**Hand-over note: benchtop microarray spotting dispenser**

I visited an integrator who sets up assay lines in contract laboratories. They want an enclosed benchtop dispenser that puts picolitre drops of reagent on glass slides and into well plates without touching them. They install each machine at the customer's site and look after it there, so their own fitter must be able to change a motor, a board or a cable. Expect 40 a year. It is a premium product: placement and uptime come before price, but price is not ignored.

**Work**
- One load is two microplates (127.76 x 85.48 x 14.35 mm), or one microplate and four slides (75 x 25 x 1 mm). All wells and slides must be in reach.
- Drops stay under 250 picolitres.
- Reagent may touch only a disposable cartridge of 100 microlitres, changed with gloved fingers and no tool. It is purged at 0.3 bar.
- The operator must see that drops form properly before a run, and see where they land.
- Drops repeat their place within 10 microns in plan. Height repeats within 25 microns.
- Moves across the plates run at 100 mm/s or more.

**Site**
- The bench bay is 650 mm wide and 650 mm deep, with a shelf at 550 mm. Two people lift the machine in, so 40 kg at most.
- 230 V mains, 280 W at most.
- Clean, dry laboratory at room temperature. Dust and draughts must stay off the slides, and grease from the machine too.
- The customer's micro PC goes inside with its buttons facing the operator. It is 182 wide, 178 deep and 36 high, with four M4 threads on a 100 mm square underneath.

**Safety**
- IEC 61010-1 applies.
- An emergency stop within reach, and an opened door, must each cut motion.
- After a stop the cartridge must not drip on the samples, and the machine must still know where it is.

# The design

**What a 180-picolitre drop asks of a machine**

A drop from a 70 micron orifice holds about π/6 x 0.07³ mm³, or 180 picolitres. The process itself puts almost no force on the machine. The loads come from starting, stopping and mistakes, and the worst mistake is the head driven down onto a badly seated plate until its motor stalls. Otherwise stiffness and measurement decide.

Contact pins would touch the slide. A solenoid valve puts reagent through parts that must be washed. So I squeeze the cartridge's stem from outside with a piezo stack, and only the cartridge gets wet.

**The head moves and the samples stand still**

A moving deck is the first alternative. With a deck of 204 x 180 and strokes of 280 x 180 it sweeps 484 x 360 mm. The bay allows that, but every start and stop would shake open wells. The samples therefore stay still under a gantry.

The next choice is one side rail or two. With the head at the right, a stall of 134 N acts 380 mm from the left rail: 51 N m, where a pair of 9 mm guide blocks takes about 23.5. Two Y slides 430 apart carry the bridge instead.

Only the left one is driven. A second motor needs its own driver and can fight the first. The price is skew. The idle side drags with about 4.6 N, and I estimate the bridge at 250 N/mm, so it lags by 4.6 / 250 = 0.018 mm. That exceeds the placement target, so each side has a 1 micron scale and the controller corrects X and Y for the difference.

The strokes are 280 in X, 180 in Y and 64 in Z. The nozzle covers x from -115 to 165 and y from 40 to 220. The outermost well centres and slide edges lie between x -101 and 65 and y 72 and 188. The spare X stroke reaches the drop check at x 150.

**Four slides from one section**

All four use a 40 x 35 channel in 6063, sawn to 284, 384 and 168 mm, with a 9 mm rail and two blocks. A steel band closes the slot and keeps grease inside. Printed caps lift it through the table in a shallow wave.

| Axis | Moving mass (estimate) | Force at 5 m/s² | Running thrust |
|---|---|---|---|
| Y | 6.8 kg | 34 N, plus about 9 N drag | 90 N |
| X | 2.4 kg | 12 N, plus drag | 90 N |
| Z | 1.1 kg | 11 N weight + 6 N, plus drag | 60 N |

X and Y have 8 x 5 ball screws and 0.18 N m motors; 120 mm/s needs 24 turns a second. Z has a lead of 2 mm. The head's weight turns that screw with 10.8 x 2 / 2π = 3.4 N mm, and the motor's detent and the nut's preload hold about 12, so there is no brake. A Z stall acts about 0.12 m ahead of the X rail: 134 x 0.12 = 16 N m against 23.5.

An in-line Z motor would fit under the shelf but raise the cabinet by 30 mm or more. I fold it back beside the slide with a 1:1 belt, and it slides 1 mm each way in its plate to tension the belt.

Each screw runs in an angular-contact pair at the drive end and floats at the other. A dowel and a diamond pin locate the units, so a replaced slide returns to its place.

**A stiff bridge in a narrow gap**

The beam is a 6063 box, 40 x 38.1, with screw ports in its corners. Its risers are 15 mm steel, because steel gives three times aluminium's stiffness in the same thickness and only 17.6 mm lies between the beam's end and the side pane. The left foot is pinned and squares the bridge. The right one finds its own place before it is tightened.

**Gripping the cartridge**

The 3.2 mm stem stands between two notched jaws. Behind the fixed jaw sit a ring stack and a backing mass, drawn together by an M2 bolt. Its 350 N, or 15 MPa over the ring's 23.4 mm², is well above the estimated 60 N pulses, so the stack never goes into tension.

A spring presses the other jaw with 7.6 N. The lever opens it against 15.5 N. With arms of 13 and about 35 mm, a finger needs 15.5 x 13 / 35 = 6 N. A tab stands 14 mm out of the head for finger and thumb, and two ledges under it set the nozzle's height.

A silicone cap seals the top. Purging at 0.3 bar lifts it with 0.03 x π x 3.5² = 1.2 N; its squeeze is about 2 N.

**Seeing the drop**

At the right of the deck the head fires over a waste cup, between a strobe lamp and a camera tilted 3 degrees up. A pencil camera on the head looks at the spots.

**Processes for forty a year**

Forty a year doesn't pay for casting or moulding tools. Base, roof and rear housing are laser-cut and bent. Plates are laser-cut, then reamed where pins go, and precise blocks are milled. Covers and chain clamps are printed in nylon. Slides, door, hinge and beam are sawn from profiles. Only the cartridge and its cap are moulded, since they are consumables. The 7.94 mm datum plate is faced on both sides, because both Y slides take their level from it.

**Power, air and a safe stop**

Stop button and door switch open one safety relay, which cuts the motor drivers and the piezo. Controller, encoders, pumps and regulator stay on unswitched supplies, so position and suction outlast a stop. A vacuum chamber and a back-pressure regulator hold the liquid in the cartridge.

Two round cable chains lead from the rear housing to the beam and from the beam to the carriage. Their ends swivel, and the cables are gripped beyond both ends.

**Assembly and service**

The base is wired while it is open at the top, then the datum plate closes it. Slides are built on the bench and pinned down; bridge, carriage, head and cabinet follow. The connector panel goes on last and comes off with four screws from the rear. The X and Y motors come out with their slides still pinned, but their covers draw off endways, so the left side frame or the rear panel must come off first. The Y motor's lead plugs into the motion board, 173 mm in from the rear of the base, so for that motor the connector panel comes off too.

Three of the four boards drop out of the floor on a tray, and the PC's screws are reached from below. That keeps the base low, but the machine must be tipped for either job, and up to 34 kg could then fall on the fitter. Before release it needs an open service stand, tested for stability, that holds it level by its four feet with the floor free from below. Straight bars from foot to foot won't do: the front one would cover two of the PC's screws, and the right one the edge of the board tray. The stand's frame has still to be worked out.

**Check against the brief**

- **Bay:** met. 535 wide over the hinge, 512 deep over stop button and inlet, 470 high. That leaves 650 - 512 = 138 mm of depth for the plugs behind. The door opens forward within the bay's width, but folding it right back needs about 520 mm free at the left while it swings.
- **Mass:** met. It is specified at 30.4 kg; my sum of the pieces is nearer 34, so the scale must settle it. Both are under the 40 kg allowed.
- **Load and reach:** met for every well and slide.
- **Speed:** met, 120 mm/s in X and Y.
- **Drop size:** 180 picolitres by the orifice; to be tested.
- **Placement and height:** to be tested. I expect 6 microns in plan and 20 in height, and the first depends on the skew correction.
- **Cartridge:** met. Its cup alone holds π x 2.7² x 8.7 = 199 microlitres, where 100 are needed, and the lever takes 6 N and no tool.
- **Purge:** 0.3 bar is the top of the regulator's range; to be tested.
- **Seeing drops and spots:** there is a camera for each; whether the first resolves a 70 micron drop is to be tested.
- **Power:** met. 24 V x 3.9 A + 65 W = 159 W, or about 190 W from the mains at 85% efficiency, of the 280 W allowed.
- **Dust, draughts and grease:** closed cabinet and sealed slides; to be tested.
- **PC:** met, flush in the base front. The opening of 185 x 38 takes its 182 x 36, and four M4 screws hold it on the 100 mm square.
- **Stop and door:** met. Both cut motion, and the encoders stay powered, so the position is kept. Dripping after a stop and IEC 61010-1 are to be tested.
- **Service on site:** met for motors and cables, with cabinet panels off; the boards and some cables in the base need the machine tipped, so for them it is not met until the stand is there.
- **Uptime:** not shown. The service life of screws, bands, pumps and chain cables has still to be worked out and tested.
- **Price:** not costed.

One weak spot remains. At the bottom of Z the head could strike the strobe block or the right slide. Its housing comes down to 159.5 mm above the bench, while the block stands 172 high and the slide's body 165. Only the controller's limits prevent that. A stop in X would have just 1.5 mm between the drop check and the slide, too little for a rubber buffer, and the lamp can't sink out of the camera's line. A firm X stop, and a guard or another place for the lamp, have still to be worked out. The model still lacks both the service stand and any mechanical guard against such a strike.

design.py (build123d, millimetres) builds the pieces and their assembly, and ends with product, the parts list, where each made piece names the folder of its shop programs. Its other words: bodies: what moves as one, the first standing still; joins: how the copies of a body hold; joints: a tree, each at 0 in the pose drawn; stops: copies that meet at the end of a range; loops: pins that close a linkage; couples: gears, screws, belts and cables; springs: their two ends; cables: drawn only; order: each copy with the way it comes from, and how far; show: about six seconds of the product at work; bends: pressed aside as the other moves; yearly: how many are made in a year; spec: the ratings, loads, sizes and flows of such a product; drives: what moves each axis; tools: tool points with their payload. Part 1 of 5:

FILE: design.py
"""Benchtop microarray spotting dispenser: an enclosed gantry of four slides, three of them driven by ball screws, that carries a piezo head."""

import math
from typing import NamedTuple

from build123d import *


# x runs right, y to the rear from the front face, z up from the bench.
UP, DOWN, LEFT, RIGHT, FRONT, REAR = (0, 0, 1), (0, 0, -1), (-1, 0, 0), (1, 0, 0), (0, -1, 0), (0, 1, 0)

# Stock
THIN, SHEET, ROOF_T, PLATE_S, PLATE_M, PLATE, DATUM_T = 1.21, 1.52, 1.9, 3.04, 4.76, 6.35, 7.94
BAR_S, BAR = 12.7, 15.875

# Cabinet
WIDTH, HEIGHT = 530, 470
DEPTH = 470
INSIDE = WIDTH / 2 - PLATE
FOOT_H, FOOT_D = 13.5, 20
FEET = [(x, y) for x in (-246, 246) for y in (35, DEPTH - 35)]
BASE_LOW, FLOOR, DATUM = FOOT_H - SHEET, FOOT_H + SHEET, 130
BASE_TOP = DATUM - DATUM_T
FLANGE, FLANGE_HOLE, FLANGE_XS = 20, 12, (-170, 0, 170)
PAN_EDGE, PAN_RIM, PAN_SCREW_Z, PAN_SCREW_YS = 3.5, 22, 26, (80, 235, 390)
DATUM_SCREW_YS = (140, 330)
ROOF_R, EAVES = 40, 428
ROOF_RIM, ROOF_RIM_END, ROOF_SCREW_Z, ROOF_SCREW_YS = 20, 50, 457, (80, 235, 390)
WINDOW_YS, WINDOW_ZS, WINDOW_R = (50, 440), (165, 425), 25
PANE_T, PANE_LAP, PANE_SCREW_ZS = 4, 12, (198, 286, 374)
PANE_EDGE_YS = (145, 245, 345)  # screwed on all four sides, a pane gives 1.7 under 30 N and stands 2.6 off the risers
POST_YS = (28.5, DEPTH - SHEET - BAR / 2)
POST_MID, POST_SIDE_SCREW, POST_REAR_SCREW, CATCH_SCREW = (DATUM + EAVES) / 2, 115, 135, 12
RATING_AT, RATING_PITCH, RATING_T = (-150, 213), 102, 0.46
PANEL_POST_Z, PANEL_POST_L, PANEL_POST_SIDE, PANEL_POST_REAR = 78, 76, 28, 16

# Door
DOOR_XS, DOOR_ZS, DOOR_BAR, DOOR_T = (-255, 257), (131, 427), 40, 20
DOOR_MID = sum(DOOR_ZS) / 2
STILE_CAP = 3
PEG_PLAY = 0.3  # the printed cap's two pegs scatter by 0.23 against the stile's ports
STILE_L, RAIL_L = DOOR_ZS[1] - DOOR_ZS[0] - 2 * STILE_CAP, DOOR_XS[1] - DOOR_XS[0] - 2 * DOOR_BAR
PORTS, PORT_D, DOOR_WALL, DOOR_PAD = (11, 28), 4.2, 2, 3.5
SLOT_W, SLOT_DEEP, GLAZING_T, GLAZING_PLAY = 4.5, 8, 4, 0.8
HINGE_AT, BARREL_D, LEAF_T, LEAF_SET, LEAF_L = (-261.5, -9), 16, 3, 3.5, 29
FIXED_KNUCKLE, DOOR_KNUCKLE, BUSH_FLANGE = 73.5, 146, 1.5
HINGE_PIN, BUSH_D, BUSH_L, LEAF_HOLE, HINGE_PLAY = 6, 8, 12, 21, 0.8
HANDLE_L, HANDLE_GRIP, HANDLE_H, HANDLE_W, HANDLE_T, HANDLE_FOOT, HANDLE_SCREW = 170, 94, 38, 25, 12, 30, 66
STRIKE_X, STRIKE_SCREW, DOOR_SWING = 21, 27, 270.6
SWITCH_Z, SWITCH_SCREW, SWITCH_SET, SWITCH_W, SWITCH_L, MAGNET_T = 96, 11, 3.5, 13, 36, 7  # the guard switch

# Base front
PC_X, PC_Z, PC_W, PC_D, PC_H = -40, 28, 182, 178, 36
DISPLAY_AT, DISPLAY_W, DISPLAY_H = (133, 95.5), 84, 18
DISPLAY_BODY, DISPLAY_SCREW = (80, 15, 14), 34
STOP_AT, STOP_HEAD, STOP_PLATE, STOP_OUT, STOP_STROKE = (202, 97), 40, 50, 38, 4

# Electrics in the base
CRADLE_W, CRADLE_FOOT, CRADLE_L, VESA = 150, 20, 130, 100
INLET_AT, FAN_AT, PORTS_AT, RESET_AT = (190, 70), (-170, 68), (-70, 90), (-5, 90)
SUPPLY_AT, PC_SUPPLY_AT, RELAY_AT = (-22, 381), (-194, 240), (236, 135)
DIN_W, DIN_WEB, DIN_H, DIN_T, DIN_L, DIN_SCREW, DIN_MID = 35, 27, 7.5, 1, 50, 18, 33  # EN 60715 TH 35-7.5, standing upright
RELAY_W, RELAY_H, RELAY_DEEP, RELAY_TIER, END_STOP_W, RELAY_FOOT = 22.5, 99, 114, (16, 10), 6, 34
EARTH_AT, FRONT_EARTH_AT, FLANGE_EARTH_X, FRAME_EARTH_YS, FRAME_EARTH_Z = (-170, 385), (170, 55), 130, {-1: 400, 1: 80}, 60
INLET_EARTH_AT, SUPPLY_EARTH_AT = (-212, 398), (-175, 325)
HATCH_AT, HATCH, HATCH_LAP, HATCH_SCREW = (62.5, 255), (361, 106), 8, 160
BOARD_T, STANDOFF_H = 1.6, 10
BOARD_TOP = BASE_LOW + STANDOFF_H + BOARD_T

# Slide: x runs along it from the drive end, y across, z up from its base
BODY_W, BODY_H, BAND_W, BAND_T = 40, 35, 18, 0.1
BODY_FLOOR, BODY_WALL, BODY_LIP, BODY_SLOT, SEAT_DEEP = 4, 8, 2, 15, 0.5
SCREW_H, SCREW_D = 25.5, 8
RAIL_W, RAIL_H, RAIL_PITCH, BLOCK_TOP, BLOCK_SET = 9, 6.5, 20, 14, 29  # MGN9, screwed at every second hole
TABLE_L, TABLE_TOP, TABLE_LOW, TABLE_HOLES = 40, 44, 35.5, (12, 14)
SOLE_L, SOLE_T, TOWER_W, NECK_W, NECK_LOW = 88, 3, 22, 14, 32
NUT_D, NUT_L, NOSE_D, NOSE_L = 16, 20, 14, 8
CAP_L, CAP_SCREW = 17, (16.3, 39.6)
HOLDER_L, HOLDER_W, HOLDER_SCREW = 9, 37, 15
BAND_R, BAND_ANGLE, BAND_SLOPE = 55, 17, 17.5  # the wave in which the band passes through the table
GROOVE_FLOOR, TONGUE_L, TONGUE_DROP, TUNNEL_L, TUNNEL_H = BODY_H + 2.4, 3, 0.85, 13.5, 3.4
PAD_T, NOSE_R = 0.25, 4  # wear tape where the band bears: 1 N on each nose and 0.6 N on each tongue, or 0.6 N of drag a table
SLIDE_DOWEL, SLIDE_DOWEL_IN = 4, 4.5
BUFFER_L, BUFFER_D, BUFFER_H = 8, 7, 14.5
OVERRUN = SOLE_L / 2 + BUFFER_L
STOP_SCREW_H, STOP_SCREW_L = 15, 25
WALL_SCREW, END_SCREW_HS = 16, (5, 21)
END_DOWEL_H, END_DOWEL_IN, NUT_SEAT = 13, 4, NUT_D + 0.02  # dowels centre the screw's bearings on the rail, and a bored seat its nut
END_L, END_H, HOUSING_L, HOUSING_H = 8, 41, 19, 46
THRUST_D, THRUST_W, FLOAT_D, FLOAT_W, JOURNAL_D, RING_CLEAR = 17, 6, 13, 5, 6, 13.6  # 706 and 686
FLOAT_GAP, LOCK_NUT_H = 0.5, 3  # the far end has room to grow
THRUST_SET, PILOT_IN = 2.5, 2  # the thrust pair lies so deep in its bore, and the pilot ring's spigot so deep in the motor's mount
PILOT_SEAT, PILOT_BORE, PILOT_PLAY = 15, 12.4, 0.02
FLOAT_BORE, FLOAT_SEAT, FLOAT_RELIEF = FLOAT_D - 0.01, FLOAT_W + 0.3, 10.6  # M7 seat
SPACER_L, SPACER_W, COUPLING_AT, COUPLING_L, SHAFT_D = 28, 35, -26, 18, 5
MOTOR_W, MOTOR_L, MOTOR_HOLES, MOTOR_PILOT, MOTOR_FLANGE, ENCODER_L = 35.2, 34, 26, 22, 4, 12  # NEMA 14
MOTOR_AT, MOTOR_SOCKET, MOTOR_REAR_HOLE = -HOUSING_L - SPACER_L, 15, 14.5
Z_MOTOR_L = 20  # a short motor, whose stall is 134 N: 16 N m of roll on the X guide, which bears 23.5
COVER_WALL, COVER_END, Z_COVER_END, LEAD_SLOT = 1.8, 16, 45, 34
COVER_SEAM, SEAM_W, SEAM_DEEP = 13, 0.8, 0.4
BELT_CENTRES, PULLEY_D, PULLEY_L, BELT_COVER_H = 43, 12.22, 14.5, 19.5  # GT2, 20 teeth
BELT_TAKE_UP, MOTOR_PILOT_PLAY = 1, 0.4  # the Z motor slides so far each way in its plate, to take the belt and to tension it
READER_L, READER_HOLES, READER_Y, READER_LOW, SCALE_H, Y_READER_AHEAD = 36, 8, 27, 15, 21, 22

# Gantry
Y_SPAN, Y_TABLE, Y_RANGE = 430, 196, (-60, 120)
X_TABLE, X_RANGE, BEAM_Y, BEAM_Z = 87, (-181, 99), 225, 256
Z_TABLE, Z_RANGE = 338.5, (-35.5, 28.5)  # a steel stop screw is set to hold the nozzle 1 above slides and well plate
# A box beam on steel risers holds the idle Y table with 250 N/mm, so its 4.6 N of drag leaves it 18 microns behind;
# the controller reads that skew on the two Y scales and takes its share out of the X and Y that it asks for.
BEAM_H, RISER_X = 38.1, 237
BEAM_D, BEAM_WALL, BEAM_FLOOR, BEAM_PORT, BEAM_PORT_Z, BEAM_STOCK = 40, 6, 3, 7, 11, 0.8
RISER_T, RISER_SOLE, RISER_TOE, RISER_KNEE, RISER_SCREWS, RISER_DOWELS = 15, (-37, 19), 32, 50, (-23, -6, 10), (-32, 2)
BEAM_TOP, RISER_LOW = BEAM_Z + BEAM_H / 2, DATUM + TABLE_TOP + PLATE
BEAM_EARTH = (-226, -3)
CLIP_XS, END_CLIP_AT = (-140, -25, 150), (-207, -4)  # cables along the back of the beam, and those that leave it at its left end
CLIP_SLOT, END_CLIP_SLOT, CLIP_W, CLIP_BASE, CLIP_GAP, CLIP_T = 25.5, 14, 12, 3, 4.6, 10
CARRIAGE_Y = BEAM_Y - TABLE_TOP
Z_BASE_Y = CARRIAGE_Y - PLATE
JUNCTION_Z, BRACKET_Z, BRACKET_SCREW_Z = 301, 340.5, 320
JUNCTION_L, JUNCTION_H, JUNCTION_FRONT, JUNCTION_FLOOR, JUNCTION_SEAT, JUNCTION_WINDOW = 78, 20, 6, 2.5, 4.5, 14
COMB_Y, COMB_T, COMB_H, COMB_PITCH, TOOTH_W, TIE_Z, TIE_W, TIE_T, TIE_STAND = 37, 3, 27.5, 7, 3.5, 22, 2.5, 0.8, 6
SENSOR_AT, SENSOR_H, SENSOR_PITCH, SENSOR_T = 93.5, 26, 25.4, 12

# Cable chains
LINK_D, LINK_PITCH, LINK_RIB, LINK_SWING = 42, 13.5, 3.2, 27
LINK_BALL, LINK_WALL, LINK_SKIRT, LINK_LAP, LINK_COLLAR = 20, 1.2, 5.2, 9.4, 9.7
LINK_BACK, LINK_HEEL, ANCHOR_L = 3, 7, 56  # a heel stops the links from bending back; the X chain's short bracket passes the Y chain's foot at 37
CLAMP_L, CLAMP_W, CLAMP_H, COLLAR_W, COLLAR_T = 87, 60, 20, 55, 3
CLAMP_BOLT, CLAMP_SCREW, CHAIN_HOLE, CABLE_HOLE = 25.5, (20, 19), 46, 34
Y_CHAIN_START, Y_CHAIN_HEADING, Y_CHAIN_BENDS = (-196, 279, 282), 43.5, [0, 0, 3] + [13] * 9 + [3.1] * 17 + [7.3, 0]
X_CHAIN_START, X_CHAIN_HEADING, X_CHAIN_BENDS = (X_TABLE, 216, BRACKET_Z + 1), 117, [0] * 3 + [15] * 12 + [0] * 9

# Head: x runs right, y up and z forward from the middle of its back
HEAD_X, HEAD_Z, HEAD_W, HEAD_H, HEAD_R = 66, 232.5, 87, 75, 5
HEAD_T, HEAD_WALL, HEAD_PLATE_T, NOZZLE_Z = 26, 3, 9.5, 15
HEAD_Y = Z_BASE_Y - TABLE_TOP - PLATE - HEAD_PLATE_T
BLOCK_T = HEAD_T - HEAD_WALL
CORNER_SCREW, SIDE_SCREW, NOTCH_W = (39, 33), (35.5, 2.5), 11
ARCH_W, ARCH_TOP = 20, -11
CORNER_BOSS, LOW_BOSS = 9, 15
HEAD_PLATE_SCREWS = [(x, y) for x in (-16, 31) for y in (-7.5, 27.5)]
BLOCK_DOWELS, FITTING_SLOT = [(-28, 22, 0), (24, -20, 0)], 8.6
SHOULDER_Y, TAB_Y, CAMERA_X, CAMERA_Z, CAMERA_D, CAMERA_TOP = 57.5, 81.5, -54, 0.5, 12, 100
REGULATOR_AT, REGULATOR_W, REGULATOR_T = (14, 56.5), 34, 22
COAX_Y, GLAND_Y, BARB_Y, FITTING_Z = -11.5, 13.5, 20.5, 18.5
TIP_Y, CARTRIDGE_L, STEM_D, CUP_D = -39.5, 26, 3.2, 7
TAB_AT, TAB_T, TAB_W = 19, 1.2, 12
TAB_BACK, TAB_OUT = 6, 14
JAW_Y, JAW_D, JAW_GAP, JAW_L, FIXED_JAW_L, STACK_L, MASS_L = -28.5, 6, 0.8, 17.2, 11.2, 10, 12
STACK_BORE, MASS_D, MASS_FLAT, MASS_SEAT, MASS_SCREW_X = 2.5, 9, 3.7, 6, -29
SPRING_D, SPRING_WIRE, SPRING_FREE, SPRING_L, SPRING_COILS = 5.5, 0.7, 12.4, 10, 6  # 7.6 N shut, 15.5 N open
PIVOT, LEVER_L, LEVER_W, LEVER_T, LEVER_Z, LEVER_SWING = (15, -15.5), 41, 5, 2.66, 20.1, 11
RECESS_W, NEST_W, RECESS_TOP, SENSOR_Y, AIR_IN_X = 9, 17.4, -9.5, -16.5, 24
TUBE_D, BARB_SHANK, BARB_RIDGE, BARB_TIP, BARB_BORE, TUBE_GRIP, TUBE_CLIP_L = 4, 2.7, 3.3, 2.3, 1.6, 9, 3  # both barbs of the head's line, for polyurethane tube 4 x 2.5
NIPPLE_BORE, NIPPLE_L, NIPPLE_SEAL, CAP_SQUEEZE = 4, 11, 8.8, 0.5

# Rear housing and drop-check station
HOUSING_XS, HOUSING_YS, HOUSING_TOP, HOUSING_CORNERS = (-190, 126, 190), (288, 466), 177, (24, 13)
HOUSING_WALL_H = HOUSING_TOP - PLATE_S - DATUM
PILLAR_YS = (325, 445)
STATION_X, LENS_D, STROBE_Y, STROBE = 150, 18, 90, (28, 16, 42)
CUP_Y, CAMERA_W, CAMERA_L, SHOE_Y = 200, 29, 42, 331
# The drop camera looks up at a point 1 under the nozzle's lowest place, 5.5 over the cup's rim and into the lamp; Z and Y set the drop in its field and focus.
AIM_Z, CAMERA_TILT, LAMP_H = 156.5, 3, 32
PUMP_X, PUMP_YS, VALVE_X, CHAMBER_X, SERVICE_AT = -150, (320, 365), -85, -20, (-125, 420)
CAMERA_CABLE_Y, STROBE_CABLE_Y, CATCH_CABLE_AT, DATUM_EARTH = 378, 68, (235, 56), (-160, 405)
BASE_CLIP_XS, BASE_CLIP_Y = (-58, -26), 352  # they grip the Y chain's lines under the datum plate

# Deck
DECK_AT, DECK_W, DECK_L, DECK_LIFT = (-20, 130), 204, 180, 3
BUSHES = [(-80, -80), (80, -80), (0, 80)]
HOLDER_PITCH, HOLDER_SIZE, POCKET_DEEP, DOWEL_SET = 99, (97, 140), 3.5, 50
SBS, WORK_H = (85.48, 127.76), 14.35  # ANSI/SLAS microplate; the slides lie level with its top
POCKET_PLAY, HOLDER_NOTCH = 0.8, (32, 55)
GLASS, GLASS_SEAT, GLASS_PITCH, GLASS_DEEP = (75, 25, 1), 26.4, 30, 0.7  # ISO 8037 slides, up to 76 x 26
TRAY_SKIRT, TRAY_STEP, TRAY_SIDE, TRAY_POST, OVERHANG = 3.2, 9.3, 37.5, (3, 5), 5.3
CLIP_H, CLIP_ROOT, CLIP_ANGLE, SLIDE_CLIP_T = 6, 4, 45, 0.3
DECK_TOP = DATUM + DECK_LIFT + PLATE

# Threads: coarse pitch, clearance drill and counterbore
PITCH = {2: 0.4, 2.5: 0.45, 3: 0.5, 4: 0.7, 5: 0.8, 6: 1, 8: 1.25}
CLEARANCE = {2: 2.4, 2.5: 2.9, 3: 3.4, 4: 4.5, 5: 5.5, 6: 6.6}
COUNTERBORE = {2: 4.4, 2.5: 5, 3: 6, 4: 7.5}
CLINCH_HOLE = {3: 4.2, 4: 5.4}
TIGHT = 0.02  # holes for pressed dowels are reamed so much under, and those that slip over them so much over
# The second pin of each locating pair is a diamond pin: the pair takes up 0.1 in the distance of its holes, which scatters by 0.07 to 0.09
DIAMOND_UNDER, DIAMOND_LAND, DIAMOND_ANGLE = 0.02, 0.2, 60  # its head is so much under its size, with lands of this share of it
DIAMOND_SHANK = {3: 3.01, 4: 4.016}  # p6, tighter than a dowel so that it keeps its clocking
PIN_IN = {"3x8": END_DOWEL_IN, "3x10": 5, "4x8": SLIDE_DOWEL_IN}  # how deep a pair of each size is pressed
ON_BASE = (Align.CENTER, Align.CENTER, Align.MIN)


# ---------------------------------------------------------------- Features


class Holes(NamedTuple):
    """Like holes that start at spots and run one way."""

    spots: list
    along: tuple
    d: float
    depth: float
    through: bool = True
    tap: float = 0
    pitch: float = 0
    thread: float = 0
    ream: bool = False
    sink: float = 0
    seat: float = 0
    seat_depth: float = 0


def clearance(spots, along, size, thick, seat_depth=0):
    return Holes(spots, along, CLEARANCE[size], thick, seat=COUNTERBORE[size] if seat_depth else 0, seat_depth=seat_depth)


def countersunk(spots, along, size, thick):
    return Holes(spots, along, CLEARANCE[size], thick, sink=2.24 * size)


def tapped(spots, along, size, thick, pitch=None):
    pitch = pitch or PITCH[size]
    return Holes(spots, along, round(size - pitch + 0.001, 1), thick, tap=size, pitch=pitch, thread=thick)


def tapped_blind(spots, along, size, grip):
    pitch = PITCH[size]
    return Holes(spots, along, round(size - pitch + 0.001, 1), grip + 4.5 * pitch, False, size, pitch, grip + 2 * pitch)


def reamed(spots, along, d, depth, through=True):
    return Holes(spots, along, d, depth, through, ream=True, sink=d + 0.6)


def drill(table):
    """Cuts a table of holes into the part that is being built."""
    for h in table.values():
        r = (h.tap or h.d) / 2
        rim = [(h.seat / 2, 0), (h.seat / 2, h.seat_depth), (r, h.seat_depth)] if h.seat else [(h.sink / 2, 0), (r, h.sink / 2 - r)] if h.sink else [(r, 0)]
        wall = [(r, h.thread), (h.d / 2, h.thread), (h.d / 2, h.depth)] if h.tap and h.thread < h.depth else [(r, h.depth)]
        point = (0, h.depth + (0 if h.through else 0.3 * h.d))
        tool = Solid.revolve(Face(Wire.make_polygon([(a, 0, b) for a, b in [(0, 0), *rim, *wall, point]])), 360, Axis.Z)
        with Locations(*[Plane(spot, z_dir=h.along) for spot in h.spots]):
            add(tool, mode=Mode.SUBTRACT)


def grid(xs, ys, zs):
    """Every point with one of these x, y and z."""
    xs, ys, zs = (v if isinstance(v, (tuple, list)) else [v] for v in (xs, ys, zs))
    return [(x, y, z) for x in xs for y in ys for z in zs]


def about(middle, half):
    return (middle - half, middle + half)


def both(half):
    return (-half, half)


def slab(xs, ys, zs, mode=Mode.ADD):
    """A box between these limits."""
    with Locations((sum(xs) / 2, sum(ys) / 2, sum(zs) / 2)):
        Box(abs(xs[1] - xs[0]), abs(ys[1] - ys[0]), abs(zs[1] - zs[0]), mode=mode)


def boss(spots, along, d, length, mode=Mode.ADD):
    """Cylinders that start at spots and run one way."""
    with Locations(*[Plane(spot, z_dir=along) for spot in spots]):
        Cylinder(d / 2, length, align=ON_BASE, mode=mode)


def span(xs, ys, r=0, mode=Mode.ADD):
    """A rectangle between these limits, in the open sketch."""
    with Locations((sum(xs) / 2, sum(ys) / 2)):
        w, h = abs(xs[1] - xs[0]), abs(ys[1] - ys[0])
        RectangleRounded(w, h, r, mode=mode) if r else Rectangle(w, h, mode=mode)


def corners(sketch, points):
    """The sketch's vertices that lie nearest to these points."""
    return [sketch.vertices().sort_by_distance((*p, 0))[0] for p in points]


def outline(*points):
    """A polygon of points (x, y) or (x, y, corner radius)."""
    with BuildSketch() as sketch:
        Polygon(*[p[:2] for p in points], align=None)
        for r in sorted({p[2] for p in points if len(p) > 2}):
            fillet(corners(sketch, [p[:2] for p in points if p[2:] == (r,)]), r)
    return sketch.sketch


def bent_section(points, t, r):
    """The section of a bent sheet that lies to the left of a line through the points; r is the inside radius."""
    line = [Vector(p) for p in points]
    left = [Vector(a.Y - b.Y, b.X - a.X).normalized() for a, b in zip(line, line[1:])]
    near, far = [points[0]], [tuple(line[0] + left[0] * t)[:2]]
    for p, m, n in zip(line[1:], left, left[1:]):
        q, radii = p + (m + n) * (t / (1 + m.dot(n))), (r + t, r) if m.cross(n).Z > 0 else (r, r + t)
        near.append((p.X, p.Y, radii[0]))
        far.append((q.X, q.Y, radii[1]))
    return outline(*near, points[-1], tuple(line[-1] + left[-1] * t)[:2], *far[::-1])


def turned(*points):
    """Revolves a half section of points (radius, z) about z."""
    revolve(Plane.XZ * outline(*points), Axis.Z)


def facing(x, y, z):
    """A place whose x runs right, y up and z toward the front."""
    return Pos(x, y, z) * Rot(90, 0, 0)


def pointing(at, way, x_dir=None):
    return Plane(at, x_dir=x_dir, z_dir=way).location


# ---------------------------------------------------------------- Slides and chains as laid out


class Slide(NamedTuple):
    """One linear unit: its place, stroke, where its table stands, and its mounting holes."""

    frame: Location
    stroke: float
    table: float
    mounts: tuple

    @property
    def length(self):
        return self.stroke + 2 * OVERRUN

    @property
    def rail_holes(self):
        side = int((self.length - 24) // (2 * RAIL_PITCH))
        return [self.length / 2 + k * RAIL_PITCH for k in range(-side, side + 1)]

    @property
    def dowels(self):
        return grid((self.rail_holes[1], self.rail_holes[-2]), 0, 0)


def slide(table_at, along, up, travel, ahead, mounts):
    table = OVERRUN + ahead
    return Slide(pointing(Vector(table_at) - Vector(along) * table, up, along), travel[1] - travel[0], table, mounts)


Y_DRIVE, Y_GUIDE = (slide((x, Y_TABLE, DATUM), FRONT, UP, Y_RANGE, Y_RANGE[1], (42, 242)) for x in both(Y_SPAN / 2))
X_SLIDE = slide((X_TABLE, BEAM_Y, BEAM_Z), RIGHT, FRONT, X_RANGE, -X_RANGE[0], (45, 345))
Z_SLIDE = slide((X_TABLE, Z_BASE_Y, Z_TABLE), DOWN, FRONT, Z_RANGE, Z_RANGE[1], (38.5, 138.5))


def chain(start, heading, bends):
    """The planes of a chain's links: it starts upward, and each link leans further toward the heading."""
    side = Vector(math.cos(math.radians(heading)), math.sin(math.radians(heading)))
    at, lean, links = Vector(start), 0, []
    for bend in bends:
        lean += math.radians(bend)
        links.append(Plane(at, x_dir=side.cross(Vector(UP)), z_dir=Vector(UP) * math.cos(lean) + side * math.sin(lean)))
        at += links[-1].z_dir * LINK_PITCH
    return links


Y_CHAIN = chain(Y_CHAIN_START, Y_CHAIN_HEADING, Y_CHAIN_BENDS)
X_CHAIN = chain(X_CHAIN_START, X_CHAIN_HEADING, X_CHAIN_BENDS)
Y_ANCHOR, X_ANCHOR = tuple(Y_CHAIN[-1].origin)[:2], tuple(X_CHAIN[-1].origin)[:2]


def at(frame, point):
    """A point of a frame, in the product."""
    return (frame * Pos(point)).position


def seen_from(frame, points):
    """Points of the product, in a frame."""
    return [tuple(round(v, 4) for v in at(frame.inverse(), p)) for p in points]


def mount_spots(s):
    return [at(s.frame, p) for p in grid(s.mounts, both(WALL_SCREW), 0)]


def dowel_spots(s):
    return [at(s.frame, p) for p in s.dowels]


def clamp_spots(x, y, z, flipped=False):
    """Where the two screws of a chain clamp go."""
    return [(x + k * CLAMP_SCREW[0], y + k * CLAMP_SCREW[1] * (-1 if flipped else 1), z) for k in (1, -1)]


class Board(NamedTuple):
    """A circuit board: its middle in plan, size, screws and sockets."""

    at: tuple
    size: tuple
    screws: list
    sockets: dict


# Boards
MOTION = Board((165, 255), (150, 100), grid((-70, 0, 70), both(45), 0), {
    "y motor": (-48, 42), "x motor": (-20, 42), "z motor": (22, 42), "power": (65, 24), "logic": (68, -2), "left scale": (-67, 16), "right scale": (-67, -14),
    "carriage": (-46, -42), "pulse": (-18, -42), "pressure": (16, -42), "display": (34, -42), "door": (52, -42), "usb": (-32, -19)})
PULSE = Board((-70, 250), (90, 60), grid(both(40), both(25), 0), {"power": (-25, -22), "control": (22, -23), "piezo": (22, 23), "strobe": (-25, 23)})
PRESSURE = Board((30, 250), (70, 50), grid(both(30), both(20), 0), {"power": (-14, -17), "control": (14, -18), "vacuum": (-16, 18), "purge": (0, 18), "fan": (16, 18)})
BOARDS = {"Motion board": MOTION, "Pulse board": PULSE, "Pressure board": PRESSURE}
CARRIAGE = Board((X_TABLE, CARRIAGE_Y + 42), (35, 70), [(2, -14, 0), (0, 30, 0)], {
    "home": (-14, -30), "regulator": (-14, -21), "cartridge": (-14, -12), "x scale": (-14, 6), "z motor": (14, -25), "trunk": (-7.5, 20), "z trunk": (8.5, 20)})


# ---------------------------------------------------------------- Base

SUPPLY_SCREWS, PC_SUPPLY_SCREWS, RELAY_SCREWS = grid(both(75), both(25), 0), grid(0, both(27.5), 0), grid(10 - RELAY_FOOT, both(12), 0)
CRADLE_AT = (PC_X, PC_D / 2)
PC_SCREWS, HATCH_SCREWS = grid(both(VESA / 2), both(VESA / 2), 0), grid((-HATCH_SCREW, 0, HATCH_SCREW), both(HATCH[1] / 2 + HATCH_LAP), 0)  # VESA 100
CRADLE_SCREWS = grid(both(CRADLE_W / 2 + CRADLE_FOOT - 8), both(50), 0)


def shifted(points, by):
    return [(p[0] + by[0], p[1] + by[1], p[2]) for p in points]


FLOOR_PAN_HOLES = {
    "feet": clearance([(*p, 0) for p in FEET], UP, 6, SHEET),
    "flange nuts": Holes(grid(FLANGE_XS, FLANGE_HOLE, SHEET), DOWN, CLINCH_HOLE[4], SHEET),
    "left nuts": Holes(grid(SHEET - INSIDE, PAN_SCREW_YS, PAN_SCREW_Z - FOOT_H), LEFT, CLINCH_HOLE[4], SHEET),
    "right nuts": Holes(grid(INSIDE - SHEET, PAN_SCREW_YS, PAN_SCREW_Z - FOOT_H), RIGHT, CLINCH_HOLE[4], SHEET),
    "cradle": clearance(shifted(CRADLE_SCREWS, CRADLE_AT), UP, 4, SHEET),
    "units": clearance(shifted(SUPPLY_SCREWS, SUPPLY_AT) + shifted(PC_SUPPLY_SCREWS, PC_SUPPLY_AT), UP, 4, SHEET),
    "relay": clearance(shifted(RELAY_SCREWS, RELAY_AT), UP, 4, SHEET),
    "hatch nuts": Holes([(x, y, SHEET) for x, y, _ in shifted(HATCH_SCREWS, HATCH_AT)], DOWN, CLINCH_HOLE[4], SHEET),
    "key to the pc": Holes(shifted(PC_SCREWS, CRADLE_AT), UP, 10, SHEET),
    "earth": Holes([(*p, 0) for p in (INLET_EARTH_AT, EARTH_AT, FRONT_EARTH_AT, SUPPLY_EARTH_AT)], UP, 4, SHEET),
}


def make_floor_pan(holes=FLOOR_PAN_HOLES):
    with BuildPart() as pan:
        section = bent_section([(-INSIDE, PAN_RIM), (-INSIDE, 0), (INSIDE, 0), (INSIDE, PAN_RIM)], SHEET, SHEET)
        extrude(Plane.XZ.offset(-PAN_EDGE) * section, DEPTH - 2 * PAN_EDGE, dir=REAR)
        with BuildSketch():  # air inlet and the boards' hatch
            with Locations((-195, 105)), GridLocations(0, 9, 1, 11):
                SlotOverall(70, 4)
            with Locations(HATCH_AT):
                RectangleRounded(*HATCH, 3)
        extrude(amount=SHEET, mode=Mode.SUBTRACT)
        drill(holes)
    return pan.part


BOARD_TRAY_HOLES = {
    "screws": clearance(HATCH_SCREWS, UP, 4, SHEET),
    "standoffs": Holes([p for b in BOARDS.values() for p in shifted(b.screws, tuple(Vector(b.at) - Vector(HATCH_AT)))], UP, CLINCH_HOLE[3], SHEET),
}


def make_board_tray(holes=BOARD_TRAY_HOLES):  # it drops out of the floor with the three boards
    with BuildPart() as tray:
        with BuildSketch():
            RectangleRounded(HATCH[0] + 2 * HATCH_LAP, HATCH[1] + 4 * HATCH_LAP, 6)
        extrude(amount=SHEET)
        drill(holes)
    return tray.part


def base_channel():
    """The section of the base's front and rear: a face with a flange at top and bottom."""
    return Plane.YZ * bent_section([(FLANGE, BASE_TOP), (0, BASE_TOP), (0, BASE_LOW), (FLANGE, BASE_LOW)], SHEET, SHEET)


FLANGE_EARTH = Holes([(FLANGE_EARTH_X, FLANGE_HOLE, BASE_TOP)], DOWN, 4, SHEET)
BASE_FRONT_HOLES = {
    "pan": clearance(grid(FLANGE_XS, FLANGE_HOLE, BASE_LOW), UP, 4, SHEET),
    "nuts": Holes(grid(FLANGE_XS, FLANGE_HOLE, BASE_TOP - SHEET), UP, CLINCH_HOLE[4], SHEET),
    "earth": FLANGE_EARTH,
    "stop": Holes([(STOP_AT[0], 0, STOP_AT[1])], REAR, 22.3, SHEET),  # IEC 60947-5-1 D22
}


def make_base_front(holes=BASE_FRONT_HOLES):
    with BuildPart() as front:
        extrude(base_channel(), INSIDE, both=True)
        with BuildSketch(Plane.XZ):
            span(about(PC_X, PC_W / 2 + 1.5), (PC_Z - 1, PC_Z + PC_H + 1), 1)
            span(about(DISPLAY_AT[0], DISPLAY_BODY[0] / 2 + 0.5), about(DISPLAY_AT[1], DISPLAY_BODY[1] / 2 + 0.5))
        extrude(amount=-SHEET, mode=Mode.SUBTRACT)
        drill(holes)
    return front.part


INLET_SCREW, FAN_SCREW, PORTS_SCREW = 20, 25, 42
PANEL_POST_AT = (INSIDE - BAR_S / 2, DEPTH - SHEET - BAR_S / 2)
CONNECTOR_PANEL_HOLES = {
    "posts": clearance(grid(both(PANEL_POST_AT[0]), 0, about(PANEL_POST_Z, PANEL_POST_REAR)), REAR, 4, SHEET),
    "earth": FLANGE_EARTH,
    "inlet nuts": Holes(grid(about(INLET_AT[0], INLET_SCREW), SHEET, INLET_AT[1]), FRONT, CLINCH_HOLE[3], SHEET),
    "fan": clearance(grid(about(FAN_AT[0], FAN_SCREW), 0, about(FAN_AT[1], FAN_SCREW)), REAR, 4, SHEET),
    "ports": clearance(grid(about(PORTS_AT[0], PORTS_SCREW), 0, PORTS_AT[1]), REAR, 3, SHEET),
    "reset": Holes([(RESET_AT[0], 0, RESET_AT[1])], REAR, 12.5, SHEET),
}


def make_connector_panel(holes=CONNECTOR_PANEL_HOLES):  # four screws from the rear open the base while the machine stands
    with BuildPart() as panel:
        extrude(base_channel(), INSIDE, both=True)
        with BuildSketch(Plane.XZ):
            span(about(INLET_AT[0], 13.75), about(INLET_AT[1], 23.75))  # IEC 60320 C14 module
            span(about(PORTS_AT[0], 35), about(PORTS_AT[1], 9), 2)
            for rise in range(-24, 25, 6):
                with Locations((FAN_AT[0], FAN_AT[1] + rise)):
                    SlotOverall(round(2 * math.sqrt(28**2 - rise**2)), 4)
        extrude(amount=-SHEET, mode=Mode.SUBTRACT)
        drill(holes)
    return panel.part


PANEL_POST_HOLES = {
    "side": tapped(grid(-BAR_S / 2, 0, both(PANEL_POST_SIDE)), RIGHT, 4, BAR_S),
    "rear": tapped(grid(0, -BAR_S / 2, both(PANEL_POST_REAR)), REAR, 4, BAR_S),
}


def make_panel_post(holes=PANEL_POST_HOLES):
    with BuildPart() as post:
        Box(BAR_S, BAR_S, PANEL_POST_L)
        drill(holes)
    return post.part


CRADLE_H = PC_Z - FLOOR
PC_CRADLE_HOLES = {
    "pc": clearance([(x, y, CRADLE_H - SHEET) for x, y, _ in PC_SCREWS], UP, 4, SHEET),
    "nuts": Holes([(x, y, SHEET) for x, y, _ in CRADLE_SCREWS], DOWN, CLINCH_HOLE[4], SHEET),
}


def make_pc_cradle(holes=PC_CRADLE_HOLES):
    a, b, top = CRADLE_W / 2 + CRADLE_FOOT, CRADLE_W / 2 - SHEET, CRADLE_H - SHEET
    with BuildPart() as cradle:
        extrude(Plane.XZ * bent_section([(-a, 0), (-b, 0), (-b, top), (b, top), (b, 0), (a, 0)], SHEET, SHEET), CRADLE_L / 2, both=True)
        drill(holes)
    return cradle.part


RELAY_BRACKET_HOLES = {
    "pan nuts": Holes([(x, y, PLATE_S) for x, y, _ in RELAY_SCREWS], DOWN, CLINCH_HOLE[4], PLATE_S),
    "rail nuts": Holes(grid(PLATE_S, 0, about(DIN_MID, DIN_SCREW)), LEFT, CLINCH_HOLE[4], PLATE_S),
}


def make_relay_bracket(holes=RELAY_BRACKET_HOLES):  # it holds the rail upright, since the relay is too deep to stand in the base
    with BuildPart() as bracket:
        extrude(Plane.XZ * bent_section([(-RELAY_FOOT, 0), (PLATE_S, 0), (PLATE_S, DIN_MID + DIN_L / 2 + 2)], PLATE_S, 4), DIN_W / 2 + 5, both=True)
        drill(holes)
    return bracket.part


BASE_PILLAR_L = BASE_TOP - FLOOR
BASE_PILLAR_HOLES = {"foot": tapped_blind([(0, 0, 0)], UP, 6, 10), "top": tapped_blind([(0, 0, BASE_PILLAR_L)], DOWN, 6, 10)}


def make_base_pillar(holes=BASE_PILLAR_HOLES):
    with BuildPart() as pillar:
        Cylinder(BAR / 2, BASE_PILLAR_L, align=ON_BASE)
        chamfer(pillar.edges().filter_by(GeomType.CIRCLE), 0.5)
        drill(holes)
    return pillar.part


DISPLAY_FLOOR, DISPLAY_BACK, DISPLAY_RIM, FOAM_T = -DISPLAY_BODY[2], 3, -SHEET - 1.4, 2  # foam on the rim, squeezed by 30%, draws the bezel tight
DISPLAY_CLAMP_HOLES = {"screws": clearance(grid(both(DISPLAY_SCREW), 0, DISPLAY_FLOOR - DISPLAY_BACK), UP, 3, DISPLAY_BACK)}


def make_display_clamp(holes=DISPLAY_CLAMP_HOLES):
    w, h, _ = DISPLAY_BODY
    with BuildPart() as clamp:
        with BuildSketch(Plane.XY.offset(DISPLAY_RIM)):
            RectangleRounded(w + 8, h + 8, 2)
        extrude(amount=DISPLAY_FLOOR - DISPLAY_BACK - DISPLAY_RIM)
        slab(both(w / 2 + 0.4), both(h / 2 + 0.4), (DISPLAY_FLOOR, 0), Mode.SUBTRACT)
        with BuildSketch(Plane.XY.offset(DISPLAY_FLOOR)):
            RectangleRounded(20, 9, 2)
        extrude(amount=-DISPLAY_BACK, mode=Mode.SUBTRACT)
        drill(holes)
    return clamp.part


PILLAR_SET = SHEET + BAR_S / 2
PILLAR_XS = (HOUSING_XS[0] + PILLAR_SET, HOUSING_XS[1] - PILLAR_SET, HOUSING_XS[2] - PILLAR_SET)
PUMP_SCREWS, CHAMBER_SCREWS, SHOE_SCREWS, STROBE_SCREWS = grid(0, both(14), 0), grid(0, both(46), 0), grid(both(19), 0, 0), grid(both(9), 0, 0)
CHAMBER_AT, VALVE_AT, VALVE_SCREWS = (CHAMBER_X, sum(PUMP_YS) / 2), (VALVE_X, PUMP_YS[1]), [(-10, 13, 0), (10, -13, 0)]
Y_LEAD_AT = tuple(at(Y_DRIVE.frame, (MOTOR_AT - MOTOR_SOCKET, 0, 0)))[:2]
CABLE_WAYS = [(Y_ANCHOR, 40), (SERVICE_AT, 30), (Y_LEAD_AT, 30), ((STATION_X, CAMERA_CABLE_Y), 20), ((STATION_X, STROBE_CABLE_Y), 10), (CATCH_CABLE_AT, 10)]
WASTE_CUP = dict(d=37, h=20, low=1.5, bore=31, deep=18.5)
CUP_SEAT = WASTE_CUP["d"] + 0.5
DATUM_PLATE_HOLES = {
    "pillars": countersunk([(*p, 0) for p in FEET], DOWN, 6, DATUM_T),
    "flanges": countersunk(grid(FLANGE_XS, FLANGE_HOLE, 0), DOWN, 4, DATUM_T),
    "left edge": tapped_blind(grid(-INSIDE, DATUM_SCREW_YS, -DATUM_T / 2), RIGHT, 4, 6),
    "right edge": tapped_blind(grid(INSIDE, DATUM_SCREW_YS, -DATUM_T / 2), LEFT, 4, 6),
    "slides": tapped(seen_from(Pos(0, 0, DATUM), mount_spots(Y_DRIVE) + mount_spots(Y_GUIDE)), DOWN, 3, DATUM_T),
    "dowels": reamed(seen_from(Pos(0, 0, DATUM), dowel_spots(Y_DRIVE) + dowel_spots(Y_GUIDE)), DOWN, SLIDE_DOWEL - TIGHT, SLIDE_DOWEL_IN + 0.5, False),
    "deck": tapped(shifted([(*p, 0) for p in BUSHES], DECK_AT), DOWN, 4, DATUM_T),
    "earth": tapped([(*DATUM_EARTH, -DATUM_T)], UP, 4, DATUM_T),
    "clips": tapped(grid(BASE_CLIP_XS, BASE_CLIP_Y, -DATUM_T), UP, 3, DATUM_T),
    "housing": clearance(grid(PILLAR_XS, PILLAR_YS, -DATUM_T), UP, 4, DATUM_T),
    "units": tapped([p for y in PUMP_YS for p in shifted(PUMP_SCREWS, (PUMP_X, y))] + shifted(CHAMBER_SCREWS, CHAMBER_AT) + shifted(VALVE_SCREWS, VALVE_AT)
                    + shifted(SHOE_SCREWS, (STATION_X, SHOE_Y)) + shifted(STROBE_SCREWS, (STATION_X, STROBE_Y)), DOWN, 3, DATUM_T),
}


def datum_outline():
    with BuildSketch() as sketch:
        span(both(INSIDE), (0, DEPTH))
        for centre, d in CABLE_WAYS:
            with Locations(centre):
                Circle(d / 2, mode=Mode.SUBTRACT)
    return sketch.sketch


def make_datum_plate(holes=DATUM_PLATE_HOLES):  # both faces are milled flat
    with BuildPart() as plate:
        extrude(datum_outline(), -DATUM_T)
        boss([(STATION_X, CUP_Y, 0)], DOWN, CUP_SEAT, WASTE_CUP["low"], Mode.SUBTRACT)  # a blind seat for the waste cup
        drill(holes)
    return plate.part


# ---------------------------------------------------------------- Cabinet

PANE_YS = (WINDOW_YS[0] - PANE_LAP, WINDOW_YS[1] + PANE_LAP)
PANE_SCREW_YS = (WINDOW_YS[0] - PANE_LAP / 2, WINDOW_YS[1] + PANE_LAP / 2)
PANE_ZS = (WINDOW_ZS[0] - PANE_LAP, WINDOW_ZS[1] + PANE_LAP)
PANE_EDGE_ZS = (WINDOW_ZS[0] - PANE_LAP / 2, WINDOW_ZS[1] + PANE_LAP / 2)
KNUCKLE_ZS = (DOOR_ZS[0], DOOR_ZS[1] - FIXED_KNUCKLE + HINGE_PLAY)
FIXED_LEAF_ZS, DOOR_LEAF_ZS = (15, FIXED_KNUCKLE - 15), (-55, 0, 55)


def pane_spots(z):
    return grid(PANE_SCREW_YS, PANE_SCREW_ZS, z) + grid(PANE_EDGE_YS, PANE_EDGE_ZS, z)


def side_frame_holes(hand):
    """x runs to the rear and y up; hand is 1 for the right frame, whose outer face is its top."""
    face, way = (PLATE, DOWN) if hand > 0 else (0, UP)
    holes = {"base": countersunk(grid(PAN_SCREW_YS, PAN_SCREW_Z, face) + grid(DATUM_SCREW_YS, DATUM - DATUM_T / 2, face), way, 4, PLATE),
             "posts": countersunk(grid(POST_YS, about(POST_MID, POST_SIDE_SCREW), face) + grid(PANEL_POST_AT[1], about(PANEL_POST_Z, PANEL_POST_SIDE), face), way, 4, PLATE),
             "roof": countersunk(grid(ROOF_SCREW_YS, ROOF_SCREW_Z, face), way, 4, PLATE),
             "pane": tapped(pane_spots(face), way, 3, PLATE),
             "earth": tapped([(FRAME_EARTH_YS[hand], FRAME_EARTH_Z, face)], way, 4, PLATE)}
    if hand < 0:
        holes["hinge"] = tapped(grid(HINGE_AT[1] + LEAF_HOLE, [z + k for z in KNUCKLE_ZS for k in FIXED_LEAF_ZS], face), way, 3, PLATE)
    return holes


LEFT_FRAME_HOLES, RIGHT_FRAME_HOLES = side_frame_holes(-1), side_frame_holes(1)


def make_left_frame(holes=LEFT_FRAME_HOLES):
    with BuildPart() as frame:
        extrude(outline((0, BASE_LOW, 1), (DEPTH, BASE_LOW, 1), (DEPTH, HEIGHT, ROOF_R), (0, HEIGHT, ROOF_R)), PLATE)
        with BuildSketch():
            span(WINDOW_YS, WINDOW_ZS, WINDOW_R)
        extrude(amount=PLATE, mode=Mode.SUBTRACT)
        drill(holes)
    return frame.part


def make_right_frame(holes=RIGHT_FRAME_HOLES):
    return make_left_frame(holes)


SIDE_PANE_HOLES = {"screws": Holes(pane_spots(0), UP, 4, PANE_T)}


def make_side_pane(holes=SIDE_PANE_HOLES):
    with BuildPart() as pane:
        with BuildSketch():
            span(PANE_YS, PANE_ZS, 10)
        extrude(amount=PANE_T)
        drill(holes)
    return pane.part


CORNER_POST_HOLES = {
    "side": tapped(grid(-BAR / 2, 0, (*both(POST_SIDE_SCREW), *both(CATCH_SCREW))), RIGHT, 4, BAR),
    "rear": tapped(grid(0, -BAR / 2, (*both(POST_REAR_SCREW), 0)), REAR, 4, BAR),
    "switch": tapped(grid(-BAR / 2, SWITCH_SET, about(SWITCH_Z, SWITCH_SCREW)), RIGHT, 3, BAR),
}


def make_corner_post(holes=CORNER_POST_HOLES):
    with BuildPart() as post:
        Box(BAR, BAR, EAVES - DATUM)
        drill(holes)
    return post.part


ROOF_HOLES = {
    "left nuts": Holes(grid(ROOF_T - INSIDE, ROOF_SCREW_YS, ROOF_SCREW_Z), LEFT, CLINCH_HOLE[4], ROOF_T),
    "right nuts": Holes(grid(INSIDE - ROOF_T, ROOF_SCREW_YS, ROOF_SCREW_Z), RIGHT, CLINCH_HOLE[4], ROOF_T),
}


def make_roof(holes=ROOF_HOLES):
    edge, low, relief = INSIDE - 3 * ROOF_T, HEIGHT - ROOF_RIM, 2.5
    with BuildPart() as roof:
        extrude(Plane.YZ * bent_section([(DEPTH, EAVES), (DEPTH, HEIGHT), (0, HEIGHT), (0, EAVES)], ROOF_T, ROOF_R - ROOF_T), INSIDE, both=True)
        for side in (-1, 1):  # flanges for the side frames
            slab((side * edge, side * INSIDE), (ROOF_RIM_END - relief, DEPTH - ROOF_RIM_END + relief), (low, HEIGHT), Mode.SUBTRACT)
        rims = bent_section([(INSIDE, low), (INSIDE, HEIGHT), (-INSIDE, HEIGHT), (-INSIDE, low)], ROOF_T, ROOF_T)
        extrude(Plane.XZ.offset(-ROOF_RIM_END) * rims, DEPTH - 2 * ROOF_RIM_END, dir=REAR)
        drill(holes)
    return roof.part


POST_X = INSIDE - BAR / 2

REAR_PANEL_HOLES = {
    "posts": clearance(grid(both(POST_X), (*about(POST_MID, POST_REAR_SCREW), POST_MID), 0), UP, 4, SHEET),
    "rating": clearance(grid(about(RATING_AT[0], RATING_PITCH / 2), RATING_AT[1], 0), UP, 4, SHEET),
}


def make_rear_panel(holes=REAR_PANEL_HOLES):
    with BuildPart() as panel:
        with BuildSketch():
            span(both(INSIDE), (DATUM, EAVES))
        extrude(amount=SHEET)
        drill(holes)
    return panel.part


RATING_PLATE_HOLES = {"screws": clearance(grid(both(RATING_PITCH / 2), 0, 0), UP, 4, RATING_T)}


def make_rating_plate(holes=RATING_PLATE_HOLES):
    with BuildPart() as plate:
        with BuildSketch():
            RectangleRounded(RATING_PITCH + 16, 40, 4)
        extrude(amount=RATING_T)
        drill(holes)
    return plate.part


# ---------------------------------------------------------------- Door


def door_profile():
    """x runs from the door's edge to its window; two screw ports, a pad for tapped holes, and a slot for the pane."""
    wall, floor = DOOR_WALL, DOOR_BAR - SLOT_DEEP
    with BuildSketch() as profile:
        span((0, DOOR_BAR), both(DOOR_T / 2), 1)
        span((DOOR_PAD, floor - wall), both(DOOR_T / 2 - wall), 1, Mode.SUBTRACT)
        span(about(STRIKE_X, 4.5), (1 - DOOR_T / 2, DOOR_PAD - DOOR_T / 2))
        span(about(PORTS[0], wall / 2), both(DOOR_T / 2 - 1))
        with Locations(*[(x, 0) for x in PORTS]):
            Circle(PORT_D / 2 + wall)
            Circle(PORT_D / 2, mode=Mode.SUBTRACT)
        span((floor, DOOR_BAR), both(SLOT_W / 2), mode=Mode.SUBTRACT)
        for side in (-1, 1):
            span((floor, DOOR_BAR - wall), (side * (SLOT_W / 2 + wall), side * (DOOR_T / 2 - wall)), 0.8, Mode.SUBTRACT)
    return profile.sketch


CORNER_HOLES = countersunk(grid(0, 0, [k * (STILE_L / 2 + STILE_CAP - p) for k in (-1, 1) for p in PORTS]), RIGHT, 5, DOOR_BAR - SLOT_DEEP)._replace(depth=DOOR_BAR)
HINGE_STILE_HOLES = {"corners": CORNER_HOLES, "hinge": tapped(grid(0, HINGE_AT[1] + LEAF_HOLE - DOOR_T / 2, DOOR_LEAF_ZS), RIGHT, 3, DOOR_PAD)}
HANDLE_STILE_HOLES = {
    "corners": CORNER_HOLES,
    "handle": clearance(grid(DOOR_BAR / 2, -DOOR_T / 2, both(HANDLE_SCREW)), REAR, 5, DOOR_T),
    "screw heads": Holes(grid(DOOR_BAR / 2, -DOOR_T / 2, both(HANDLE_SCREW)), REAR, 9.5, 14.5, False),  # they bear on the front wall
    "strike": tapped(grid(STRIKE_X, -DOOR_T / 2, both(STRIKE_SCREW)), REAR, 3, DOOR_PAD),
    "magnet": tapped(grid(STRIKE_X, -DOOR_T / 2, about(SWITCH_Z, SWITCH_SCREW)), REAR, 3, DOOR_PAD),
}
DOOR_RAIL_HOLES = {
    name: Holes(grid(PORTS, 0, k * RAIL_L / 2), (0, 0, -k), PORT_D, 20, True, 5, PITCH[5], 17) for name, k in (("left", -1), ("right", 1))
}


def door_bar(length, holes):
    with BuildPart() as bar:
        extrude(door_profile(), length / 2, both=True)
        drill(holes)
    return bar.part


def make_hinge_stile(holes=HINGE_STILE_HOLES):
    return door_bar(STILE_L, holes)


def make_handle_stile(holes=HANDLE_STILE_HOLES):
    return door_bar(STILE_L, holes)


def make_door_rail(holes=DOOR_RAIL_HOLES):
    return door_bar(RAIL_L, holes)


def make_stile_cap():
    with BuildPart() as cap:
        with BuildSketch():
            span((0, DOOR_BAR), both(DOOR_T / 2), 1)
        extrude(amount=STILE_CAP)
        boss(grid(PORTS, 0, 0), DOWN, PORT_D - PEG_PLAY, 4.5)
        chamfer(cap.edges().group_by(Axis.Z)[0], 0.4)
    return cap.part


def make_door_pane():
    with BuildPart() as pane:
        with BuildSketch():
            RectangleRounded(RAIL_L + 2 * SLOT_DEEP - 1, DOOR_ZS[1] - DOOR_ZS[0] - 2 * (DOOR_BAR - SLOT_DEEP) - GLAZING_PLAY, 2)
        extrude(amount=GLAZING_T)
    return pane.part


def hinge_profile():
    """A barrel with a leaf that runs to the rear, on its right."""
    with BuildSketch() as profile:
        Circle(BARREL_D / 2)
        span((LEAF_SET, LEAF_SET + LEAF_T), (0, LEAF_L))
        Circle(HINGE_PIN / 2 - 0.15, mode=Mode.SUBTRACT)
    return profile.sketch


FIXED_KNUCKLE_HOLES = {
    "leaf": countersunk(grid(LEAF_SET + LEAF_T, LEAF_HOLE, FIXED_LEAF_ZS), LEFT, 3, LEAF_T),
    "low pin": reamed([(0, 0, 0)], UP, HINGE_PIN - TIGHT, 20),
    "high pin": reamed([(0, 0, FIXED_KNUCKLE)], DOWN, HINGE_PIN - TIGHT, 20),
}
DOOR_KNUCKLE_HOLES = {
    "leaf": countersunk(grid(LEAF_SET, LEAF_HOLE, [DOOR_KNUCKLE / 2 + z for z in DOOR_LEAF_ZS]), RIGHT, 3, LEAF_T),
    "low bush": reamed([(0, 0, 0)], UP, BUSH_D, BUSH_L + 3, False),
    "high bush": reamed([(0, 0, DOOR_KNUCKLE)], DOWN, BUSH_D, BUSH_L + 3, False),
}


def knuckle(length, holes):
    with BuildPart() as piece:
        extrude(hinge_profile(), length)
        drill(holes)
    return piece.part


def make_fixed_knuckle(holes=FIXED_KNUCKLE_HOLES):
    return knuckle(FIXED_KNUCKLE, holes)


def make_door_knuckle(holes=DOOR_KNUCKLE_HOLES):
    return knuckle(DOOR_KNUCKLE, holes)


BUSH_BORE, BUSH_FIT, BUSH_RIM = HINGE_PIN + 0.1, BUSH_D + 0.04, BARREL_D - 0.5


def make_hinge_bush():
    r, a, b = BUSH_BORE / 2, BUSH_FIT / 2, BUSH_RIM / 2
    with BuildPart() as bush:
        turned((r, -BUSH_FLANGE), (b, -BUSH_FLANGE), (b, 0), (a, 0), (a, BUSH_L - 0.4), (a - 0.4, BUSH_L), (r, BUSH_L))
    return bush.part


HANDLE_HOLES = {"screws": tapped_blind(grid(both(HANDLE_SCREW), 0, HANDLE_W / 2), REAR, 5, 10)}


def make_handle(holes=HANDLE_HOLES):
    end, grip, foot, under = HANDLE_L / 2, HANDLE_GRIP / 2, HANDLE_L / 2 - HANDLE_FOOT, HANDLE_H - HANDLE_T
    with BuildPart() as handle:
        extrude(outline((-end, 0), (-foot, 0), (8 - grip, under, 8), (grip - 8, under, 8), (foot, 0), (end, 0), (end, 2),
                        (grip, HANDLE_H, 6), (-grip, HANDLE_H, 6), (-end, 2)), HANDLE_W)
        drill(holes)
    return handle.part


STRIKE_PLATE_HOLES = {"screws": clearance(grid(0, both(STRIKE_SCREW), 0), UP, 3, THIN)}


def make_strike_plate(holes=STRIKE_PLATE_HOLES):
    with BuildPart() as plate:
        with BuildSketch():
            RectangleRounded(12, 2 * STRIKE_SCREW + 12, 2)
        extrude(amount=THIN)
        drill(holes)
    return plate.part


# ---------------------------------------------------------------- Slides

SENSOR_SCREWS, SENSOR_PLATE_SCREW = about(SENSOR_AT, SENSOR_PITCH / 2), 46.5


def slide_profile():
    """A channel with two lips; its floor carries the stock for the rail's seat."""
    w, inner, slot, lip, floor = BODY_W / 2, BODY_W / 2 - BODY_WALL, BODY_SLOT / 2, BODY_H - BODY_LIP, BODY_FLOOR + SEAT_DEEP
    half = [(w, 0, 0.5), (w, BODY_H, 0.5), (slot, BODY_H, 0.5), (slot, lip, 0.5), (inner, lip, 0.5), (inner, floor, 0.5)]
    return outline(*half, *[(-x, y, r) for x, y, r in half[::-1]])


def slide_body_holes(s):
    return {
        "mounts": clearance(grid(s.mounts, both(WALL_SCREW), BODY_H), DOWN, 3, BODY_H, 5),
        "holders": tapped_blind(grid((HOLDER_L / 2, s.length - HOLDER_L / 2), both(HOLDER_SCREW), BODY_H), DOWN, 3, 6),
        "rail": countersunk(grid(s.rail_holes[::2], 0, 0), UP, 3, BODY_FLOOR),
        "dowels": Holes(s.dowels, UP, SLIDE_DOWEL + TIGHT, BODY_FLOOR, ream=True),  # reamed with the rail's seat
        "near end": tapped_blind(grid(0, both(WALL_SCREW), END_SCREW_HS), RIGHT, 3, 6),
        "far end": tapped_blind(grid(s.length, both(WALL_SCREW), END_SCREW_HS), LEFT, 3, 6),
        **{name: reamed(grid(x, both(WALL_SCREW), END_DOWEL_H), way, 3 + TIGHT, END_DOWEL_IN + 1, False)  # their jig stands in the rail's seat
           for name, x, way in (("near dowels", 0, RIGHT), ("far dowels", s.length, LEFT))},
    }


Y_BODY_HOLES, X_BODY_HOLES = slide_body_holes(Y_DRIVE), slide_body_holes(X_SLIDE)
Z_BODY_HOLES = {**slide_body_holes(Z_SLIDE), "sensor": tapped(grid((*SENSOR_SCREWS, SENSOR_PLATE_SCREW), -BODY_W / 2, SENSOR_H), REAR, 3, BODY_WALL)}
SEAT_W = RAIL_W + 0.1


def slide_body(s, holes):
    with BuildPart() as body:
        extrude(Plane.YZ * slide_profile(), s.length)
        slab((0, s.length), both(SEAT_W / 2), (BODY_FLOOR, BODY_FLOOR + SEAT_DEEP), Mode.SUBTRACT)  # rail seat
        drill(holes)
    return body.part


def make_y_body(holes=Y_BODY_HOLES):
    return slide_body(Y_DRIVE, holes)


def make_x_body(holes=X_BODY_HOLES):
    return slide_body(X_SLIDE, holes)


def make_z_body(holes=Z_BODY_HOLES):
    return slide_body(Z_SLIDE, holes)


BLOCK_SCREWS = grid(both(5), both(7.5), BLOCK_TOP)
TABLE_HOLES_AT = grid(both(TABLE_HOLES[0]), both(TABLE_HOLES[1]), TABLE_TOP)
SLIDE_TABLE_HOLES = {
    "load": tapped(TABLE_HOLES_AT, DOWN, 4, TABLE_TOP - TABLE_LOW),
    "dowels": reamed(grid(0, both(TABLE_HOLES[1]), TABLE_TOP), DOWN, 3 - TIGHT, TABLE_TOP - TABLE_LOW),
    "blocks": clearance([(x + k, y, z + SOLE_T) for k in both(BLOCK_SET) for x, y, z in BLOCK_SCREWS], DOWN, 3, SOLE_T),
    "nut": Holes([(-TABLE_L / 2, 0, SCREW_H)], RIGHT, NOSE_D - 1, TABLE_L, True, NOSE_D, 1, NUT_L + NOSE_L + 2, seat=NUT_SEAT, seat_depth=NUT_L),
    **{name: Holes(grid(k * TABLE_L / 2, both(CAP_SCREW[0]), CAP_SCREW[1]), (-k, 0, 0), 2.1, 5.2, False, 2.5, PITCH[2.5], 4.3) for name, k in (("near cap", -1), ("far cap", 1))},
}


def make_slide_table(holes=SLIDE_TABLE_HOLES):
    w, neck, tower, groove, floor = BODY_W / 2, NECK_W / 2, TOWER_W / 2, BAND_W / 2 + 0.5, GROOVE_FLOOR
    half = [(tower, BLOCK_TOP), (tower, NECK_LOW), (neck, NECK_LOW), (neck, TABLE_LOW), (w, TABLE_LOW), (w, TABLE_TOP), (groove, TABLE_TOP), (groove, floor)]
    with BuildPart() as table:
        extrude(Plane.YZ * outline(*half, *[(-x, y) for x, y in half[::-1]]), TABLE_L / 2, both=True)
        slab(both(SOLE_L / 2), both(tower), (BLOCK_TOP, BLOCK_TOP + SOLE_T))
        drill(holes)
    return table.part


TABLE_CAP_HOLES = {"screws": clearance(grid(CAP_L, both(CAP_SCREW[0]), CAP_SCREW[1]), LEFT, 2.5, CAP_L, 4.5)}


TONGUE = [(0, GROOVE_FLOOR + 0.1 - PAD_T), (TONGUE_L, GROOVE_FLOOR + 0.1 - PAD_T - TONGUE_DROP)]
NOSE = [(CAP_L, TABLE_LOW + PAD_T), (TUNNEL_L, TABLE_LOW + PAD_T), (0, TABLE_LOW + PAD_T + TUNNEL_H)]
